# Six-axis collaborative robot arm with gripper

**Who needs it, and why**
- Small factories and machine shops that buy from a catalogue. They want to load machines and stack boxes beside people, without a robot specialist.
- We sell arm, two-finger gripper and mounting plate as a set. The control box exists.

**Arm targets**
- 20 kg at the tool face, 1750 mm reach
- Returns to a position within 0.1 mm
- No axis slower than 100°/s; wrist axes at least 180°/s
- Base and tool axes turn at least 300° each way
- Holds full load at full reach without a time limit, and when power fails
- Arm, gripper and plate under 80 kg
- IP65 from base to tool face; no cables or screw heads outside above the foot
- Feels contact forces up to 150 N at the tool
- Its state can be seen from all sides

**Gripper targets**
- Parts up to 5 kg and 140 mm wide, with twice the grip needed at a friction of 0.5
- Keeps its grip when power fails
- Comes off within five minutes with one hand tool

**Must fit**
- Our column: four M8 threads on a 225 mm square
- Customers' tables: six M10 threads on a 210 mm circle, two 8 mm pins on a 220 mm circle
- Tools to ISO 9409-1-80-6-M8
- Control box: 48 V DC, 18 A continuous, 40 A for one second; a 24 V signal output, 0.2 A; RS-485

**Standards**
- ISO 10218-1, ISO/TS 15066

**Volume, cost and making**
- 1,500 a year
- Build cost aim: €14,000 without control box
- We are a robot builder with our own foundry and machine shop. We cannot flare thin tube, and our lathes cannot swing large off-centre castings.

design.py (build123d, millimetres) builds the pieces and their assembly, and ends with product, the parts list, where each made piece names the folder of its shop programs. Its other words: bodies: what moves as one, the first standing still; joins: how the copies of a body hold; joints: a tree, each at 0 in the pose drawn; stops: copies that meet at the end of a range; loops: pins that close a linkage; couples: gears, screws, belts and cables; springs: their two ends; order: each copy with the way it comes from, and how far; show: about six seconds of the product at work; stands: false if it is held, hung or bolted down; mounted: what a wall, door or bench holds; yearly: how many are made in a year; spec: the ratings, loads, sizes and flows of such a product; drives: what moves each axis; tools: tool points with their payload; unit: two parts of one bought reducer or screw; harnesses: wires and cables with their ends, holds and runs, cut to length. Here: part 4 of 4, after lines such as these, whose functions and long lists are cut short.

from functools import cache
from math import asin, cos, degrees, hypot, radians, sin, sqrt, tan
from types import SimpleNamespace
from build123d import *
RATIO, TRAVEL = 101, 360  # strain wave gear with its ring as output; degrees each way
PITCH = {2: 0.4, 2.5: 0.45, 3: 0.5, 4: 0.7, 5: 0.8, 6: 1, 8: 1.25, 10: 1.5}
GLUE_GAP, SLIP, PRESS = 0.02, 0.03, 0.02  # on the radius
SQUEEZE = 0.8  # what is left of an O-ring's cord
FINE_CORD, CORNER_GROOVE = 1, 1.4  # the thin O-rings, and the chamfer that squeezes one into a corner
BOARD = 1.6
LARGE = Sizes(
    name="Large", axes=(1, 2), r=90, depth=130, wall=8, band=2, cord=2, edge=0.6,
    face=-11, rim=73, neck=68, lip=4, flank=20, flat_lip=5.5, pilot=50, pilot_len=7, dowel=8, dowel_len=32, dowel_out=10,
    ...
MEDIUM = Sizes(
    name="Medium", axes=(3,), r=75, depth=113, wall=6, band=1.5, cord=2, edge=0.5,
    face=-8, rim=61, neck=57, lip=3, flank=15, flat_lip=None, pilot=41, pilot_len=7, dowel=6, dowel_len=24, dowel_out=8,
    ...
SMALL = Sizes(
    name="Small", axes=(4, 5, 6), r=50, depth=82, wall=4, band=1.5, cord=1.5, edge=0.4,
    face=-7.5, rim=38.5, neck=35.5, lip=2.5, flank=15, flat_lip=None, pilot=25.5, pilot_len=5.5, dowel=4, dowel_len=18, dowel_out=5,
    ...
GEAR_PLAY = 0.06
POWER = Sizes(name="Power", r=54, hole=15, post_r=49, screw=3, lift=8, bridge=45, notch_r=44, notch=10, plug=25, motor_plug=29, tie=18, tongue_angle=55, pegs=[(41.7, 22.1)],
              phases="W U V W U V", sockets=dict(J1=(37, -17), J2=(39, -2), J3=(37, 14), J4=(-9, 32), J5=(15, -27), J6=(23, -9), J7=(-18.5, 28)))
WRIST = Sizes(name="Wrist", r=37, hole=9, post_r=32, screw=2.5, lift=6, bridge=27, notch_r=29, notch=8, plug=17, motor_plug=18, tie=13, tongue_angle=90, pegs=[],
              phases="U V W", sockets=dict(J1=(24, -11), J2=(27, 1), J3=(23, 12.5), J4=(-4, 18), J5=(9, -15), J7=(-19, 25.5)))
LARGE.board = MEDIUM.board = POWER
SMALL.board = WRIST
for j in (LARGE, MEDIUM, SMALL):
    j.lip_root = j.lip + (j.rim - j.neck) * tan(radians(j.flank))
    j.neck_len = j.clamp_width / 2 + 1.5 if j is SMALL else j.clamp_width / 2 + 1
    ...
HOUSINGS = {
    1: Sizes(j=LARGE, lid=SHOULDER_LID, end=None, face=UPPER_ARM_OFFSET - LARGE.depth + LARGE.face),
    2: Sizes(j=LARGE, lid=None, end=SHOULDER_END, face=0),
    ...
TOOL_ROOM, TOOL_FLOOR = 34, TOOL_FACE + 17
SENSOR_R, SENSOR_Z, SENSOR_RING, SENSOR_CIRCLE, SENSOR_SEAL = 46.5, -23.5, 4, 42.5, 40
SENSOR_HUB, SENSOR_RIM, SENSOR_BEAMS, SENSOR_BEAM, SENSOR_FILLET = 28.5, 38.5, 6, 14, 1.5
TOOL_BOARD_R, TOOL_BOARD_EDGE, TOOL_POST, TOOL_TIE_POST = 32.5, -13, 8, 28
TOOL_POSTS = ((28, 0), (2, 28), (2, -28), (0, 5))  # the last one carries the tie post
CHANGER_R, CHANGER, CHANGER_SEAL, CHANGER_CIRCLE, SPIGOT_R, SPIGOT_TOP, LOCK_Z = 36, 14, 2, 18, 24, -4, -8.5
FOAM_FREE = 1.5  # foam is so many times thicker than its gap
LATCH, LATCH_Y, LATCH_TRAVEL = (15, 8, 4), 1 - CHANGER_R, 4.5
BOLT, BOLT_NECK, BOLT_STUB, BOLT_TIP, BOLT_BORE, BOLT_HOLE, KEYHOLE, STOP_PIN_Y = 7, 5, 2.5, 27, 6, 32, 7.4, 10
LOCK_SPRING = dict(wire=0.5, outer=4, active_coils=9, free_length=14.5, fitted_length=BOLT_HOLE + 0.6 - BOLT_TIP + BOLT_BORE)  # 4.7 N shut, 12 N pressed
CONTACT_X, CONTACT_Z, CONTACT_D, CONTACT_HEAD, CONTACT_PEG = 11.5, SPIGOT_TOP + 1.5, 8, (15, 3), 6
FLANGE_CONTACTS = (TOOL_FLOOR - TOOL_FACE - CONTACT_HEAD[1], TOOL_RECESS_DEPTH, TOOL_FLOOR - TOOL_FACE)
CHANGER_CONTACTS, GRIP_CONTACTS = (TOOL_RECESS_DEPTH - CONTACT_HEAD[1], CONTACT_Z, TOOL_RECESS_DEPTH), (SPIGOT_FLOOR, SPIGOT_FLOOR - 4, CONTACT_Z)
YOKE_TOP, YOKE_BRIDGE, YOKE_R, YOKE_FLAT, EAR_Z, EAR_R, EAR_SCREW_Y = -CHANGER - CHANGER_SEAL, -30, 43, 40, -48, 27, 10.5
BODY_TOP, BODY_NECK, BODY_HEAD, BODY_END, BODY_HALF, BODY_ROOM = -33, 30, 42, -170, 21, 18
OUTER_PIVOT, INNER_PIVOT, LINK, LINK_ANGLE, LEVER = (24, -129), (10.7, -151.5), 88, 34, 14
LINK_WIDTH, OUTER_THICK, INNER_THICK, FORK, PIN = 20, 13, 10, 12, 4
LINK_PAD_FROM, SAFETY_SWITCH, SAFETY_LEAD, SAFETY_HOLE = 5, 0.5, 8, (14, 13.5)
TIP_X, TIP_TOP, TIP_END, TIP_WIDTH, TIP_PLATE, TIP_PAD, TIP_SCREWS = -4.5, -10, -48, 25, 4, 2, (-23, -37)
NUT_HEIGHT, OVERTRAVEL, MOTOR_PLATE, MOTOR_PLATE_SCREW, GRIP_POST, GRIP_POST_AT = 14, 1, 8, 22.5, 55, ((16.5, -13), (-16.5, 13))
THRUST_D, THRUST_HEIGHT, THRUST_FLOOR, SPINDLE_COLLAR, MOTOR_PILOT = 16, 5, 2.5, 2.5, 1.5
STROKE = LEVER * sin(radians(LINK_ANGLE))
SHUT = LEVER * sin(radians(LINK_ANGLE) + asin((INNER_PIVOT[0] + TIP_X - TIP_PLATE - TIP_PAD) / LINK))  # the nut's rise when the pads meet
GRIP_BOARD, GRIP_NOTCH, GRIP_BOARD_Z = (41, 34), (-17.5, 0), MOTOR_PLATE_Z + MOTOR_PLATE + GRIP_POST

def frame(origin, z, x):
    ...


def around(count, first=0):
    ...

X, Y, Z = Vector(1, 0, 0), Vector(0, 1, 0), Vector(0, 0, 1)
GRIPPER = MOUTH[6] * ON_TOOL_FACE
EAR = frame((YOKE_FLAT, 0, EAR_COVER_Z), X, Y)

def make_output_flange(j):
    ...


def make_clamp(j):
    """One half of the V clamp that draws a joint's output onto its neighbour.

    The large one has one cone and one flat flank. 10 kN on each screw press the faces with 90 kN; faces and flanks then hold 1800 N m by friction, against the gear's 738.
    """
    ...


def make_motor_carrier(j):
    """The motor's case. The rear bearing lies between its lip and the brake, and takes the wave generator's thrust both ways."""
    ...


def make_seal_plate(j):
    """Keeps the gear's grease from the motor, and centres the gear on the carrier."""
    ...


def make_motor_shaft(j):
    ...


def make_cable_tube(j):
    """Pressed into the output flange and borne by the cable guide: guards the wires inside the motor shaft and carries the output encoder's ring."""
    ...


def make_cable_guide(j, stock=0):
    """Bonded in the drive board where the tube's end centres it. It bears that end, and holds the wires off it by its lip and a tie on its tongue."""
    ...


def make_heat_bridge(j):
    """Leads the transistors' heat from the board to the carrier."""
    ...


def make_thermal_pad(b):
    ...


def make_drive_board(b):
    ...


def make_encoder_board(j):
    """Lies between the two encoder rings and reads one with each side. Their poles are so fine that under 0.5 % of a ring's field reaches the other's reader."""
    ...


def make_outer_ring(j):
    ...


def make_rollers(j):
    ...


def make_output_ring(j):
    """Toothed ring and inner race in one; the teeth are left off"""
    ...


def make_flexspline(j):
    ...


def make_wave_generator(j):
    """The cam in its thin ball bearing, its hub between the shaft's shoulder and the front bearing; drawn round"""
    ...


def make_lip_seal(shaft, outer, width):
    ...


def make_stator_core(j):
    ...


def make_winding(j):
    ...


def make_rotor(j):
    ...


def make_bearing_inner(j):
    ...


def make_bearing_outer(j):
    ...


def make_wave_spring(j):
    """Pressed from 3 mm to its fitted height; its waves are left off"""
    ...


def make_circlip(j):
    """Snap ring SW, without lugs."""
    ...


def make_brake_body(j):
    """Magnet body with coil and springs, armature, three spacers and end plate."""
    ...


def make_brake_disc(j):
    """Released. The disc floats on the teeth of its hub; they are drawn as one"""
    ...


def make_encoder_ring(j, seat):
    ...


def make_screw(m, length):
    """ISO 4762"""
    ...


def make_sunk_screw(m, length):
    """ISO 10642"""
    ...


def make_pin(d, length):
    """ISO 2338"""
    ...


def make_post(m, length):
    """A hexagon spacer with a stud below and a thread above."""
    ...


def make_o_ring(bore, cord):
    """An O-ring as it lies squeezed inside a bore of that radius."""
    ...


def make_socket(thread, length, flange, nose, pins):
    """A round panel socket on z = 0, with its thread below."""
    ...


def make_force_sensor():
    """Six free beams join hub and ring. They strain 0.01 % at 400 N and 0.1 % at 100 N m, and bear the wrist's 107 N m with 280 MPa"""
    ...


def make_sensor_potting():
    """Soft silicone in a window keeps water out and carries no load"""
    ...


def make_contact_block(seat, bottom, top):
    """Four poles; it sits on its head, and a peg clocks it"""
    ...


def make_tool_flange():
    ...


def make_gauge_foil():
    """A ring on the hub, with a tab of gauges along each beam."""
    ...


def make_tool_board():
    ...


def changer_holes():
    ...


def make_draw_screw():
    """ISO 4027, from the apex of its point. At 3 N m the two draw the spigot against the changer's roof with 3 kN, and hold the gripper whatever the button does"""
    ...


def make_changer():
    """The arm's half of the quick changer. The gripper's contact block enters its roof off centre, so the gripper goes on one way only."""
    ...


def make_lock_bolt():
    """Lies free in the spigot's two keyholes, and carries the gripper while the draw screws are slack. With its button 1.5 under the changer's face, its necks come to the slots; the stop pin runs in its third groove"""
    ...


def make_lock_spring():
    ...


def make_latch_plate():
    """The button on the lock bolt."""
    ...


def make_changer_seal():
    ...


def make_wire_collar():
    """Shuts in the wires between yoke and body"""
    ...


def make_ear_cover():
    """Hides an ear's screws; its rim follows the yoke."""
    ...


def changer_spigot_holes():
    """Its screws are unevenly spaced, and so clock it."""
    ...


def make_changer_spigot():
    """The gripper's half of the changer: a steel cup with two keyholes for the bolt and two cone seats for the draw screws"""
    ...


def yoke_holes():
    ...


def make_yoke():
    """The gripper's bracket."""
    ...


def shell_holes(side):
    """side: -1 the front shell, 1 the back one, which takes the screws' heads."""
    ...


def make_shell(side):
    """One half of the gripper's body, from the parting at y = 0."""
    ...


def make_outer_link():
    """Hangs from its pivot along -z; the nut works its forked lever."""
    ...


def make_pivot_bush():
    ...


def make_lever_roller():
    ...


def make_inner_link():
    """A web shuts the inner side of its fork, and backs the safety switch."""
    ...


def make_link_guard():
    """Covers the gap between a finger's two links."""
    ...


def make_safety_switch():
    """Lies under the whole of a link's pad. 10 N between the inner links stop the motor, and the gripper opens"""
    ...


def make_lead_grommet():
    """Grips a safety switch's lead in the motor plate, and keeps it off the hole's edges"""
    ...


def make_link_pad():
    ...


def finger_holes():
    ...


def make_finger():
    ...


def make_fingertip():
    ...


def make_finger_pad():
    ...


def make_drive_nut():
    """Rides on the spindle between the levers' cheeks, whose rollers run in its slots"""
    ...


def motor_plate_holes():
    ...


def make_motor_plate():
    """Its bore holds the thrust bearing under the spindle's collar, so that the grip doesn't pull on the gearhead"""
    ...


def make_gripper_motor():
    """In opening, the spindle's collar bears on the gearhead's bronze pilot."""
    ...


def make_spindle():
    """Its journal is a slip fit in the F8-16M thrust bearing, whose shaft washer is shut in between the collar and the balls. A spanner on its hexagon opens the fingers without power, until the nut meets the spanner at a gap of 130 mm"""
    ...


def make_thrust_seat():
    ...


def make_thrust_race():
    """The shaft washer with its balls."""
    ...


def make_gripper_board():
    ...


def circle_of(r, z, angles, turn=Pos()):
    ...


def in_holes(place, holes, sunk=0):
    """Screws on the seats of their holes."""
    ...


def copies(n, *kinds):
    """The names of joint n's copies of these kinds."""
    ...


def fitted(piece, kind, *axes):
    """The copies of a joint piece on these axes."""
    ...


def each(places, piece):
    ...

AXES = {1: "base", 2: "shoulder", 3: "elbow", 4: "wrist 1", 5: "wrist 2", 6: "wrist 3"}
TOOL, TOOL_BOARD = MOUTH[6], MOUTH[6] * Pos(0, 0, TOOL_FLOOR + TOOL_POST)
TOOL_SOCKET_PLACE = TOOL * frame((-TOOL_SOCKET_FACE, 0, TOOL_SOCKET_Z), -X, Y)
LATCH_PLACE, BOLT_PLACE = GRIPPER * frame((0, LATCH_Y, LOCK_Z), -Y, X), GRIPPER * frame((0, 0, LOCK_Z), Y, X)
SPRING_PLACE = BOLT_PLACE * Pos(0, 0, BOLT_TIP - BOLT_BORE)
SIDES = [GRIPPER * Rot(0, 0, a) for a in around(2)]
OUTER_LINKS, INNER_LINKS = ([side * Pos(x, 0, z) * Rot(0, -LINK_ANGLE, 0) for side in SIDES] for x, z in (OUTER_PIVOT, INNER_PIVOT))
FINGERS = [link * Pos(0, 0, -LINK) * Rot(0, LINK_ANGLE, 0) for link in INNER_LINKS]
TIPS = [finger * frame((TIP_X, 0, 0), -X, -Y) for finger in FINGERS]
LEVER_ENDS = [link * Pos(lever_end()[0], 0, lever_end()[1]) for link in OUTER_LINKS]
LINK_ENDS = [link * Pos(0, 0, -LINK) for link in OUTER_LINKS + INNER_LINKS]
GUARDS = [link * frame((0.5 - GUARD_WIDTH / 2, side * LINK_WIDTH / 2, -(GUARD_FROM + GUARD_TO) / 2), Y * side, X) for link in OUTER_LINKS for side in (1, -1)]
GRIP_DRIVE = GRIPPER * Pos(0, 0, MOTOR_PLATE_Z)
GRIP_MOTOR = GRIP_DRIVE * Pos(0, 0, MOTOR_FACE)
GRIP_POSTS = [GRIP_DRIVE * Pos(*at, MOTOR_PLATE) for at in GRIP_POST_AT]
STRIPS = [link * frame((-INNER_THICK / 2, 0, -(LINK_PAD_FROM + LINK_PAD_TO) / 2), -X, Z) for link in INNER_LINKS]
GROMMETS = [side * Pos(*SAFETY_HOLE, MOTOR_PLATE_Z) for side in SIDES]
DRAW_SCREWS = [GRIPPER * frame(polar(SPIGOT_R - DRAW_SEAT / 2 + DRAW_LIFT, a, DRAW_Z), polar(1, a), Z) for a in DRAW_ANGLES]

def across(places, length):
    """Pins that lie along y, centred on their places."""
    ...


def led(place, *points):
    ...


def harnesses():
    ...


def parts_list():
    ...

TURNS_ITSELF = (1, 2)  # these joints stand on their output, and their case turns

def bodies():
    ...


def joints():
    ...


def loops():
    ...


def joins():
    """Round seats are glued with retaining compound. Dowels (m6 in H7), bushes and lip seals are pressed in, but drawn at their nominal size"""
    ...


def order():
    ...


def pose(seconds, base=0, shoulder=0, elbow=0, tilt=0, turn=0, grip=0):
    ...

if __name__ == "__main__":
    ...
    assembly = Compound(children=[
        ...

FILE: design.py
        *fitted(make_circlip(LARGE), "circlip", 1, 2),  # Large circlip
        *fitted(make_brake_body(LARGE), "brake", 1, 2),  # Large brake
        *fitted(make_brake_disc(LARGE), "brake disc", 1, 2),  # Large brake disc
        *fitted(make_encoder_ring(LARGE, LARGE.shaft / 2 - 1.5), "motor encoder ring", 1, 2),  # Large motor encoder ring
        *fitted(make_encoder_ring(LARGE, LARGE.tube_seat - SLIP), "output encoder ring", 1, 2),  # Large output encoder ring
        *fitted(make_lip_seal(LARGE.ring_r, LARGE.ring_r + LARGE.seal, LARGE.seal), "output seal", 1, 2),  # Large output seal
        *fitted(make_lip_seal(LARGE.shaft / 2 + 2.5, LARGE.shaft_seal / 2, LARGE.seal_width), "shaft seal", 1, 2),  # Large shaft seal
        *fitted(make_o_ring(LARGE.pilot, LARGE.cord), "flange seal", 1, 2),  # Large flange seal
        *fitted(make_o_ring(LARGE.collar + GEAR_PLAY, LARGE.cord), "carrier seal", 1, 2),  # Large carrier seal
        *fitted(make_o_ring(LARGE.pitch_r + 1 + SQUEEZE * FINE_CORD, FINE_CORD), "hub seal", 1, 2),  # Large hub seal
        *fitted(make_o_ring(LARGE.ring_r + 1 + SQUEEZE * FINE_CORD, FINE_CORD), "brim seal", 1, 2),  # Large brim seal
        *fitted(make_pin(LARGE.dowel, LARGE.dowel_len), "dowel", 1, 2),  # Large dowel
        *fitted(make_screw(LARGE.gear_screw, LARGE.gear_len), "gear screw", 1, 2),  # Large gear screw
        *fitted(make_screw(LARGE.out_screw, LARGE.out_len), "output screw", 1, 2),  # Large output screw
        *fitted(make_screw(LARGE.clamp_screw, LARGE.clamp_len), "clamp screw", 1, 2),  # Large clamp screw
        *fitted(make_screw(LARGE.tie_screw, LARGE.tie_len), "carrier screw", 1, 2),  # Large carrier screw
        *fitted(make_screw(LARGE.brake_screw, LARGE.brake_len), "brake screw", 1, 2),  # Large brake screw
        *fitted(make_screw(LARGE.board.screw, LARGE.bridge_len), "bridge screw", 1, 2),  # Large bridge screw
        *fitted(make_post(LARGE.board.screw, LARGE.post), "encoder post", 1, 2),  # Large encoder post
        *fitted(make_output_flange(MEDIUM), "output flange", 3),  # Medium output flange
        *fitted(make_clamp(MEDIUM), "clamp", 3),  # Medium clamp
        *fitted(make_motor_carrier(MEDIUM), "motor carrier", 3),  # Medium motor carrier
        *fitted(make_seal_plate(MEDIUM), "seal plate", 3),  # Medium seal plate
        *fitted(make_motor_shaft(MEDIUM), "motor shaft", 3),  # Medium motor shaft
        *fitted(make_cable_tube(MEDIUM), "cable tube", 3),  # Medium cable tube
        *fitted(make_cable_guide(MEDIUM), "cable guide", 3),  # Medium cable guide
        *fitted(make_heat_bridge(MEDIUM), "heat bridge", 3),  # Medium heat bridge
        *fitted(make_encoder_board(MEDIUM), "encoder board", 3),  # Medium encoder board
        *fitted(make_outer_ring(MEDIUM), "outer ring", 3),  # Medium outer ring
        *fitted(make_rollers(MEDIUM), "roller set", 3),  # Medium roller set
        *fitted(make_output_ring(MEDIUM), "output ring", 3),  # Medium output ring
        *fitted(make_flexspline(MEDIUM), "flexspline", 3),  # Medium flexspline
        *fitted(make_wave_generator(MEDIUM), "wave generator", 3),  # Medium wave generator
        *fitted(make_stator_core(MEDIUM), "stator", 3),  # Medium stator
        *fitted(make_winding(MEDIUM), "winding", 3),  # Medium winding
        *fitted(make_rotor(MEDIUM), "rotor", 3),  # Medium rotor
        *fitted(make_bearing_inner(MEDIUM), "bearing inner ring", 3),  # Medium bearing inner ring
        *fitted(make_bearing_outer(MEDIUM), "front bearing", 3),  # Medium front bearing
        *fitted(make_bearing_outer(MEDIUM), "rear bearing", 3),  # Medium rear bearing
        *fitted(make_wave_spring(MEDIUM), "wave spring", 3),  # Medium wave spring
        *fitted(make_circlip(MEDIUM), "circlip", 3),  # Medium circlip
        *fitted(make_brake_body(MEDIUM), "brake", 3),  # Medium brake
        *fitted(make_brake_disc(MEDIUM), "brake disc", 3),  # Medium brake disc
        *fitted(make_encoder_ring(MEDIUM, MEDIUM.shaft / 2 - 1.5), "motor encoder ring", 3),  # Medium motor encoder ring
        *fitted(make_encoder_ring(MEDIUM, MEDIUM.tube_seat - SLIP), "output encoder ring", 3),  # Medium output encoder ring
        *fitted(make_lip_seal(MEDIUM.ring_r, MEDIUM.ring_r + MEDIUM.seal, MEDIUM.seal), "output seal", 3),  # Medium output seal
        *fitted(make_lip_seal(MEDIUM.shaft / 2 + 2.5, MEDIUM.shaft_seal / 2, MEDIUM.seal_width), "shaft seal", 3),  # Medium shaft seal
        *fitted(make_o_ring(MEDIUM.pilot, MEDIUM.cord), "flange seal", 3),  # Medium flange seal
        *fitted(make_o_ring(MEDIUM.collar + GEAR_PLAY, MEDIUM.cord), "carrier seal", 3),  # Medium carrier seal
        *fitted(make_o_ring(MEDIUM.pitch_r + 1 + SQUEEZE * FINE_CORD, FINE_CORD), "hub seal", 3),  # Medium hub seal
        *fitted(make_o_ring(MEDIUM.ring_r + 1 + SQUEEZE * FINE_CORD, FINE_CORD), "brim seal", 3),  # Medium brim seal
        *fitted(make_pin(MEDIUM.dowel, MEDIUM.dowel_len), "dowel", 3),  # Medium dowel
        *fitted(make_screw(MEDIUM.gear_screw, MEDIUM.gear_len), "gear screw", 3),  # Medium gear screw
        *fitted(make_screw(MEDIUM.out_screw, MEDIUM.out_len), "output screw", 3),  # Medium output screw
        *fitted(make_screw(MEDIUM.clamp_screw, MEDIUM.clamp_len), "clamp screw", 3),  # Medium clamp screw
        *fitted(make_screw(MEDIUM.tie_screw, MEDIUM.tie_len), "carrier screw", 3),  # Medium carrier screw
        *fitted(make_screw(MEDIUM.brake_screw, MEDIUM.brake_len), "brake screw", 3),  # Medium brake screw
        *fitted(make_screw(MEDIUM.board.screw, MEDIUM.bridge_len), "bridge screw", 3),  # Medium bridge screw
        *fitted(make_post(MEDIUM.board.screw, MEDIUM.post), "encoder post", 3),  # Medium encoder post
        *fitted(make_output_flange(SMALL), "output flange", 4, 5, 6),  # Small output flange
        *fitted(make_clamp(SMALL), "clamp", 4, 5, 6),  # Small clamp
        *fitted(make_motor_carrier(SMALL), "motor carrier", 4, 5, 6),  # Small motor carrier
        *fitted(make_seal_plate(SMALL), "seal plate", 4, 5, 6),  # Small seal plate
        *fitted(make_motor_shaft(SMALL), "motor shaft", 4, 5, 6),  # Small motor shaft
        *fitted(make_cable_tube(SMALL), "cable tube", 4, 5, 6),  # Small cable tube
        *fitted(make_cable_guide(SMALL), "cable guide", 4, 5, 6),  # Small cable guide
        *fitted(make_heat_bridge(SMALL), "heat bridge", 4, 5, 6),  # Small heat bridge
        *fitted(make_encoder_board(SMALL), "encoder board", 4, 5, 6),  # Small encoder board
        *fitted(make_outer_ring(SMALL), "outer ring", 4, 5, 6),  # Small outer ring
        *fitted(make_rollers(SMALL), "roller set", 4, 5, 6),  # Small roller set
        *fitted(make_output_ring(SMALL), "output ring", 4, 5, 6),  # Small output ring
        *fitted(make_flexspline(SMALL), "flexspline", 4, 5, 6),  # Small flexspline
        *fitted(make_wave_generator(SMALL), "wave generator", 4, 5, 6),  # Small wave generator
        *fitted(make_stator_core(SMALL), "stator", 4, 5, 6),  # Small stator
        *fitted(make_winding(SMALL), "winding", 4, 5, 6),  # Small winding
        *fitted(make_rotor(SMALL), "rotor", 4, 5, 6),  # Small rotor
        *fitted(make_bearing_inner(SMALL), "bearing inner ring", 4, 5, 6),  # Small bearing inner ring
        *fitted(make_bearing_outer(SMALL), "front bearing", 4, 5, 6),  # Small front bearing
        *fitted(make_bearing_outer(SMALL), "rear bearing", 4, 5, 6),  # Small rear bearing
        *fitted(make_wave_spring(SMALL), "wave spring", 4, 5, 6),  # Small wave spring
        *fitted(make_circlip(SMALL), "circlip", 4, 5, 6),  # Small circlip
        *fitted(make_brake_body(SMALL), "brake", 4, 5, 6),  # Small brake
        *fitted(make_brake_disc(SMALL), "brake disc", 4, 5, 6),  # Small brake disc
        *fitted(make_encoder_ring(SMALL, SMALL.shaft / 2 - 1.5), "motor encoder ring", 4, 5, 6),  # Small motor encoder ring
        *fitted(make_encoder_ring(SMALL, SMALL.tube_seat - SLIP), "output encoder ring", 4, 5, 6),  # Small output encoder ring
        *fitted(make_lip_seal(SMALL.ring_r, SMALL.ring_r + SMALL.seal, SMALL.seal), "output seal", 4, 5, 6),  # Small output seal
        *fitted(make_lip_seal(SMALL.shaft / 2 + 2.5, SMALL.shaft_seal / 2, SMALL.seal_width), "shaft seal", 4, 5, 6),  # Small shaft seal
        *fitted(make_o_ring(SMALL.pilot, SMALL.cord), "flange seal", 4, 5, 6),  # Small flange seal
        *fitted(make_o_ring(SMALL.collar + GEAR_PLAY, SMALL.cord), "carrier seal", 4, 5, 6),  # Small carrier seal
        *fitted(make_o_ring(SMALL.pitch_r + 1 + SQUEEZE * FINE_CORD, FINE_CORD), "hub seal", 4, 5, 6),  # Small hub seal
        *fitted(make_o_ring(SMALL.ring_r + 1 + SQUEEZE * FINE_CORD, FINE_CORD), "brim seal", 4, 5, 6),  # Small brim seal
        *fitted(make_pin(SMALL.dowel, SMALL.dowel_len), "dowel", 4, 5, 6),  # Small dowel
        *fitted(make_screw(SMALL.gear_screw, SMALL.gear_len), "gear screw", 4, 5, 6),  # Small gear screw
        *fitted(make_screw(SMALL.out_screw, SMALL.out_len), "output screw", 4, 5, 6),  # Small output screw
        *fitted(make_screw(SMALL.clamp_screw, SMALL.clamp_len), "clamp screw", 4, 5, 6),  # Small clamp screw
        *fitted(make_screw(SMALL.tie_screw, SMALL.tie_len), "carrier screw", 4, 5, 6),  # Small carrier screw
        *fitted(make_screw(SMALL.brake_screw, SMALL.brake_len), "brake screw", 4, 5, 6),  # Small brake screw
        *fitted(make_screw(SMALL.board.screw, SMALL.bridge_len), "bridge screw", 4, 5, 6),  # Small bridge screw
        *fitted(make_post(SMALL.board.screw, SMALL.post), "encoder post", 4, 5, 6),  # Small encoder post
        *fitted(make_drive_board(POWER), "drive board", 1, 2, 3),  # Power drive board
        *fitted(make_thermal_pad(POWER), "thermal pad", 1, 2, 3),  # Power thermal pad
        *fitted(make_post(POWER.screw, POWER.lift), "board post", 1, 2, 3),  # Power board post
        *fitted(make_screw(POWER.screw, 2 * POWER.screw), "board screw", 1, 2, 3),  # Power board screw
        *fitted(make_drive_board(WRIST), "drive board", 4, 5, 6),  # Wrist drive board
        *fitted(make_thermal_pad(WRIST), "thermal pad", 4, 5, 6),  # Wrist thermal pad
        *fitted(make_post(WRIST.screw, WRIST.lift), "board post", 4, 5, 6),  # Wrist board post
        *fitted(make_screw(WRIST.screw, 2 * WRIST.screw), "board screw", 4, 5, 6),  # Wrist board screw
        TOOL * make_force_sensor(),  # Force sensor body-1
        TOOL * Pos(0, 0, SENSOR_Z) * make_gauge_foil(),  # Strain gauge foil-1
        *each([TOOL * Pos(0, 0, SENSOR_Z + 1) * Rot(0, 0, a) for a in around(SENSOR_BEAMS)], make_sensor_potting()),  # Sensor potting
        TOOL * make_tool_flange(),  # Tool flange-1
        *each([TOOL * seat for seat in circle_of(SENSOR_CIRCLE, SENSOR_Z + SENSOR_RING, around(12, 15))], make_screw(3, 10)),  # Sensor screw
        TOOL * Pos(0, 0, SENSOR_Z - SQUEEZE * FINE_CORD / 2) * make_o_ring(SENSOR_SEAL - 0.1, FINE_CORD),  # Sensor seal-1
        TOOL_SOCKET_PLACE * make_socket(8, 10, 14, 5, 8),  # Tool socket-1
        *each([TOOL * Pos(x, y, TOOL_FLOOR) for x, y in TOOL_POSTS], make_post(2.5, TOOL_POST)),  # Tool board post
        TOOL_BOARD * make_tool_board(),  # Tool board-1
        *each([TOOL_BOARD * Pos(x, y, BOARD) for x, y in TOOL_POSTS[:-1]], make_screw(2.5, 5)),  # Tool board screw
        TOOL_BOARD * Pos(*TOOL_POSTS[-1], BOARD) * make_post(2.5, TOOL_TIE_POST),  # Tool tie post-1
        GRIPPER * make_changer(),  # Tool changer-1
        *each(in_holes(GRIPPER, changer_holes()[:4]), make_screw(5, 10)),  # Changer screw
        GRIPPER * Pos(CONTACT_X, 0, FLANGE_CONTACTS[0]) * make_contact_block(*FLANGE_CONTACTS),  # Flange contact block-1
        GRIPPER * Pos(CONTACT_X, 0, CHANGER_CONTACTS[0]) * make_contact_block(*CHANGER_CONTACTS),  # Changer contact block-1
        GRIPPER * Pos(CONTACT_X, 0, GRIP_CONTACTS[0]) * make_contact_block(*GRIP_CONTACTS),  # Contact block-1
        GRIPPER * Pos(0, 0, YOKE_TOP - (FOAM_FREE - 1) * CHANGER_SEAL / 2) * make_changer_seal(),  # Changer seal-1
        GRIPPER * Pos(CONTACT_X, 0, BODY_TOP - (FOAM_FREE - 1) * (YOKE_BRIDGE - BODY_TOP) / 2) * make_wire_collar(),  # Wire collar-1
        *each([side * EAR for side in SIDES], make_ear_cover()),  # Ear cover
        LATCH_PLACE * make_latch_plate(),  # Lock plate-1
        BOLT_PLACE * make_lock_bolt(),  # Lock bolt-1
        SPRING_PLACE * make_lock_spring(),  # Lock spring-1
        GRIPPER * Pos(0, STOP_PIN_Y, LOCK_Z + BOLT_NECK / 2 - 0.4) * make_pin(PIN, 16),  # Stop pin-1
        *each(DRAW_SCREWS, make_draw_screw()),  # Draw screw
        GRIPPER * make_changer_spigot(),  # Changer spigot-1
        *each(in_holes(GRIPPER, [hole for hole in changer_spigot_holes() if hole.sink]), make_sunk_screw(5, 12)),  # Spigot screw
        GRIPPER * make_yoke(),  # Gripper yoke-1
        *each(in_holes(GRIPPER, yoke_holes()[:4]), make_screw(4, 12)),  # Yoke screw
        GRIPPER * make_shell(-1),  # Front shell-1
        GRIPPER * make_shell(1),  # Back shell-1
        *each(in_holes(GRIPPER, [hole for hole in shell_holes(1) if hole.head]), make_screw(3, 20)),  # Shell screw
        *each(in_holes(GRIPPER, [hole for hole in shell_holes(1) if hole.sink]), make_sunk_screw(3, 10)),  # Motor plate screw
        GRIP_DRIVE * make_motor_plate(),  # Motor plate-1
        GRIP_DRIVE * Pos(0, 0, THRUST_FLOOR) * make_thrust_seat(),  # Thrust bearing seat-1
        GRIP_DRIVE * Pos(0, 0, THRUST_FLOOR) * make_thrust_race(),  # Thrust bearing race-1
        GRIP_MOTOR * make_gripper_motor(),  # Gripper motor-1
        GRIP_MOTOR * make_spindle(),  # Gripper spindle-1
        *each(in_holes(GRIP_DRIVE, [hole for hole in motor_plate_holes() if hole.head]), make_screw(3, 12)),  # Gripper motor screw
        GRIPPER * Pos(0, 0, OUTER_PIVOT[1]) * make_drive_nut(),  # Drive nut-1
        *each(GRIP_POSTS, make_post(3, GRIP_POST)),  # Gripper board post
        GRIPPER * Pos(0, 0, GRIP_BOARD_Z) * make_gripper_board(),  # Gripper board-1
        *each([post * Pos(0, 0, GRIP_POST + BOARD) for post in GRIP_POSTS], make_screw(3, 6)),  # Gripper board screw
        *each(OUTER_LINKS, make_outer_link()),  # Outer link
        *each([link * frame((0, side * FORK / 2, 0), Y * side, X) for link in OUTER_LINKS for side in (1, -1)], make_pivot_bush()),  # Pivot bush
        *each([end * frame((0, 0, 0), Y, X) for end in LEVER_ENDS], make_lever_roller()),  # Lever roller
        *each(INNER_LINKS, make_inner_link()),  # Inner link

        *each(GUARDS, make_link_guard()),  # Link guard
        *each(STRIPS, make_safety_switch()),  # Safety switch
        *each(GROMMETS, make_lead_grommet()),  # Lead grommet
        *each([strip * Pos(0, 0, SAFETY_SWITCH) for strip in STRIPS], make_link_pad()),  # Link pad
        *each(FINGERS, make_finger()),  # Finger
        *each(TIPS, make_fingertip()),  # Fingertip
        *each([tip * Pos(0, 0, TIP_PLATE) for tip in TIPS], make_finger_pad()),  # Finger pad
        *each([seat for finger in FINGERS for seat in in_holes(finger, finger_holes()[2:])], make_sunk_screw(3, 10)),  # Fingertip screw
        *across(OUTER_LINKS, 30),  # Outer pivot pin
        *across(INNER_LINKS, 40),  # Inner pivot pin
        *across(LEVER_ENDS + LINK_ENDS, 18),  # Link pin
    ])

product = {
    "name": "Six-axis collaborative robot arm, 20 kg, with two-finger gripper",
    "yearly": 1500,
    "pieces": parts_list(),
    "bodies": bodies(),
    "joins": joins(),
    "joints": joints(),
    "loops": loops(),
    "stops": [{"joint": "grip", "at": SHUT, "between": ["Finger pad-1", "Finger pad-2"]}, {"joint": "grip", "at": -STROKE, "between": ["Drive nut-1", "Front shell-1"]},
              {"joint": "changer button", "at": 0, "between": ["Lock bolt-1", "Stop pin-1"]}, {"joint": "changer button", "at": LATCH_TRAVEL, "between": ["Lock plate-1", "Tool changer-1"]}],
    "springs": [{"copy": "Lock spring-1", "from": ["lock bolt", SPRING_PLACE.position], "to": ["tool link", led(SPRING_PLACE, Z * LOCK_SPRING["fitted_length"])[0]]}],
    "couples": [*({"follows": f"{AXES[n]} rotor", "drive": AXES[n], "ratio": -RATIO if n in TURNS_ITSELF else RATIO, "between": copies(n, "wave generator", "flexspline" if n in TURNS_ITSELF else "output ring"), "unit": True} for n in AXES),
                {"follows": "spindle", "drive": "grip", "ratio": -360 / PITCH[8], "between": ["Gripper spindle-1", "Drive nut-1"]}],
    # "rated" is the gear's life rating at 2000 rpm, for the mean of a cycle. Stretched out with 20 kg, shoulder, elbow and first wrist bear 660, 270 and 53 N m;
    # that is under the gears' repeatable peak. The motors hold it without end, on 24, 12 and 3.3 A of their rated 25, 14 and 5, and lift it on 32, 16 and 4.4 A,
    # Their brakes alone hold 1.5, 1.9 and 2.3 times that, and the gears' friction adds about a third; a trapped person can still be freed by force.
    # The gripper's motor gives 38 mN m without end, and 72 mN m at the driver's 2 A for the half second of a squeeze, which the self-locking screw then keeps:
    # 900 and 1800 N on the nut, 59 and 118 N at the shut pads, or twice what 6 kg need at a friction of 0.5. At wider openings the controller holds the pads to 120 N.
    "drives": [*({"joint": AXES[n], "by": copies(n, "stator", "rotor"), "rated": h.j.rated, "peak": h.j.peak, "speed": h.j.speed, "brake": True} for n, h in HOUSINGS.items()),
               {"joint": "grip", "by": ["Gripper motor-1", "Gripper spindle-1"], "rated": 900, "peak": 1800, "speed": 4.8}],
    "tools": [{"on": "Tool flange-1", "at": GRIPPER.position, "payload_kg": 20}],
    # Rails. 48 V bus from the control box, fused there: 18 A without end, 40 A for a second; arm socket > base drive > shoulder > elbow, with the twisted RS-485 pair.
    # A 10 A fuse on the elbow's drive (J6) feeds wrists 1, 2, 3 and the tool board; the controller shares that current out among them.
    # Each drive board makes 12 V (gates, 0.5 A), 5 V (encoders) and 3.3 V (two controllers); J3 feeds its motor, J4 its brake through a 0.5 A fuse, J5 the board that reads both encoder rings, J7 the winding's thermistor.
    # The tool board makes 24 V, 3 A, for the tool socket (J2, switched off at 2.1 A) and the gripper (J3, fused at 1.1 A), and reads the force sensor (J4).
    # The gripper's board drives its motor and reads the Hall sensors (J2); a safety switch (J3, J4) that closes, or whose lead breaks, stops the motor and opens the fingers.
    # The light ring takes 24 V from an output of the control box that is limited to 0.2 A.
    # Mains, contactor and stop button are in the control box and pendant, and so is the braking resistor, on the arm's side of the contactor
    # A stop is of category 1: the drives halt the arm, the brakes fall in, then the box cuts the bus. On a fault or a lost supply either controller of a drive lets its brake fall in.
    "harnesses": harnesses(),
    "order": order(),
    "show": [pose(1.4, -35, -30, -25, grip=-7), pose(0.7, -35, -40, -25, grip=-7), pose(0.9, -35, -40, -25, grip=3), pose(0.8, -35, -15, -10, grip=3),
             pose(1.5, 70, -15, -10, 50, 180, 3), pose(1, 70, -38, -28, 0, 90, 3), pose(0.9, 70, -38, -28, 0, 90, -7), pose(1.3)],
    "spec": {"grams": 64000 + 1500 + 4100, "volts": 48, "ip": 65, "mates": [["Base-1", "PCD 210"], ["Tool flange-1", "PCD 80"]]},
    "stands": False,
    "mounted": ["Pedestal plate-1"]}
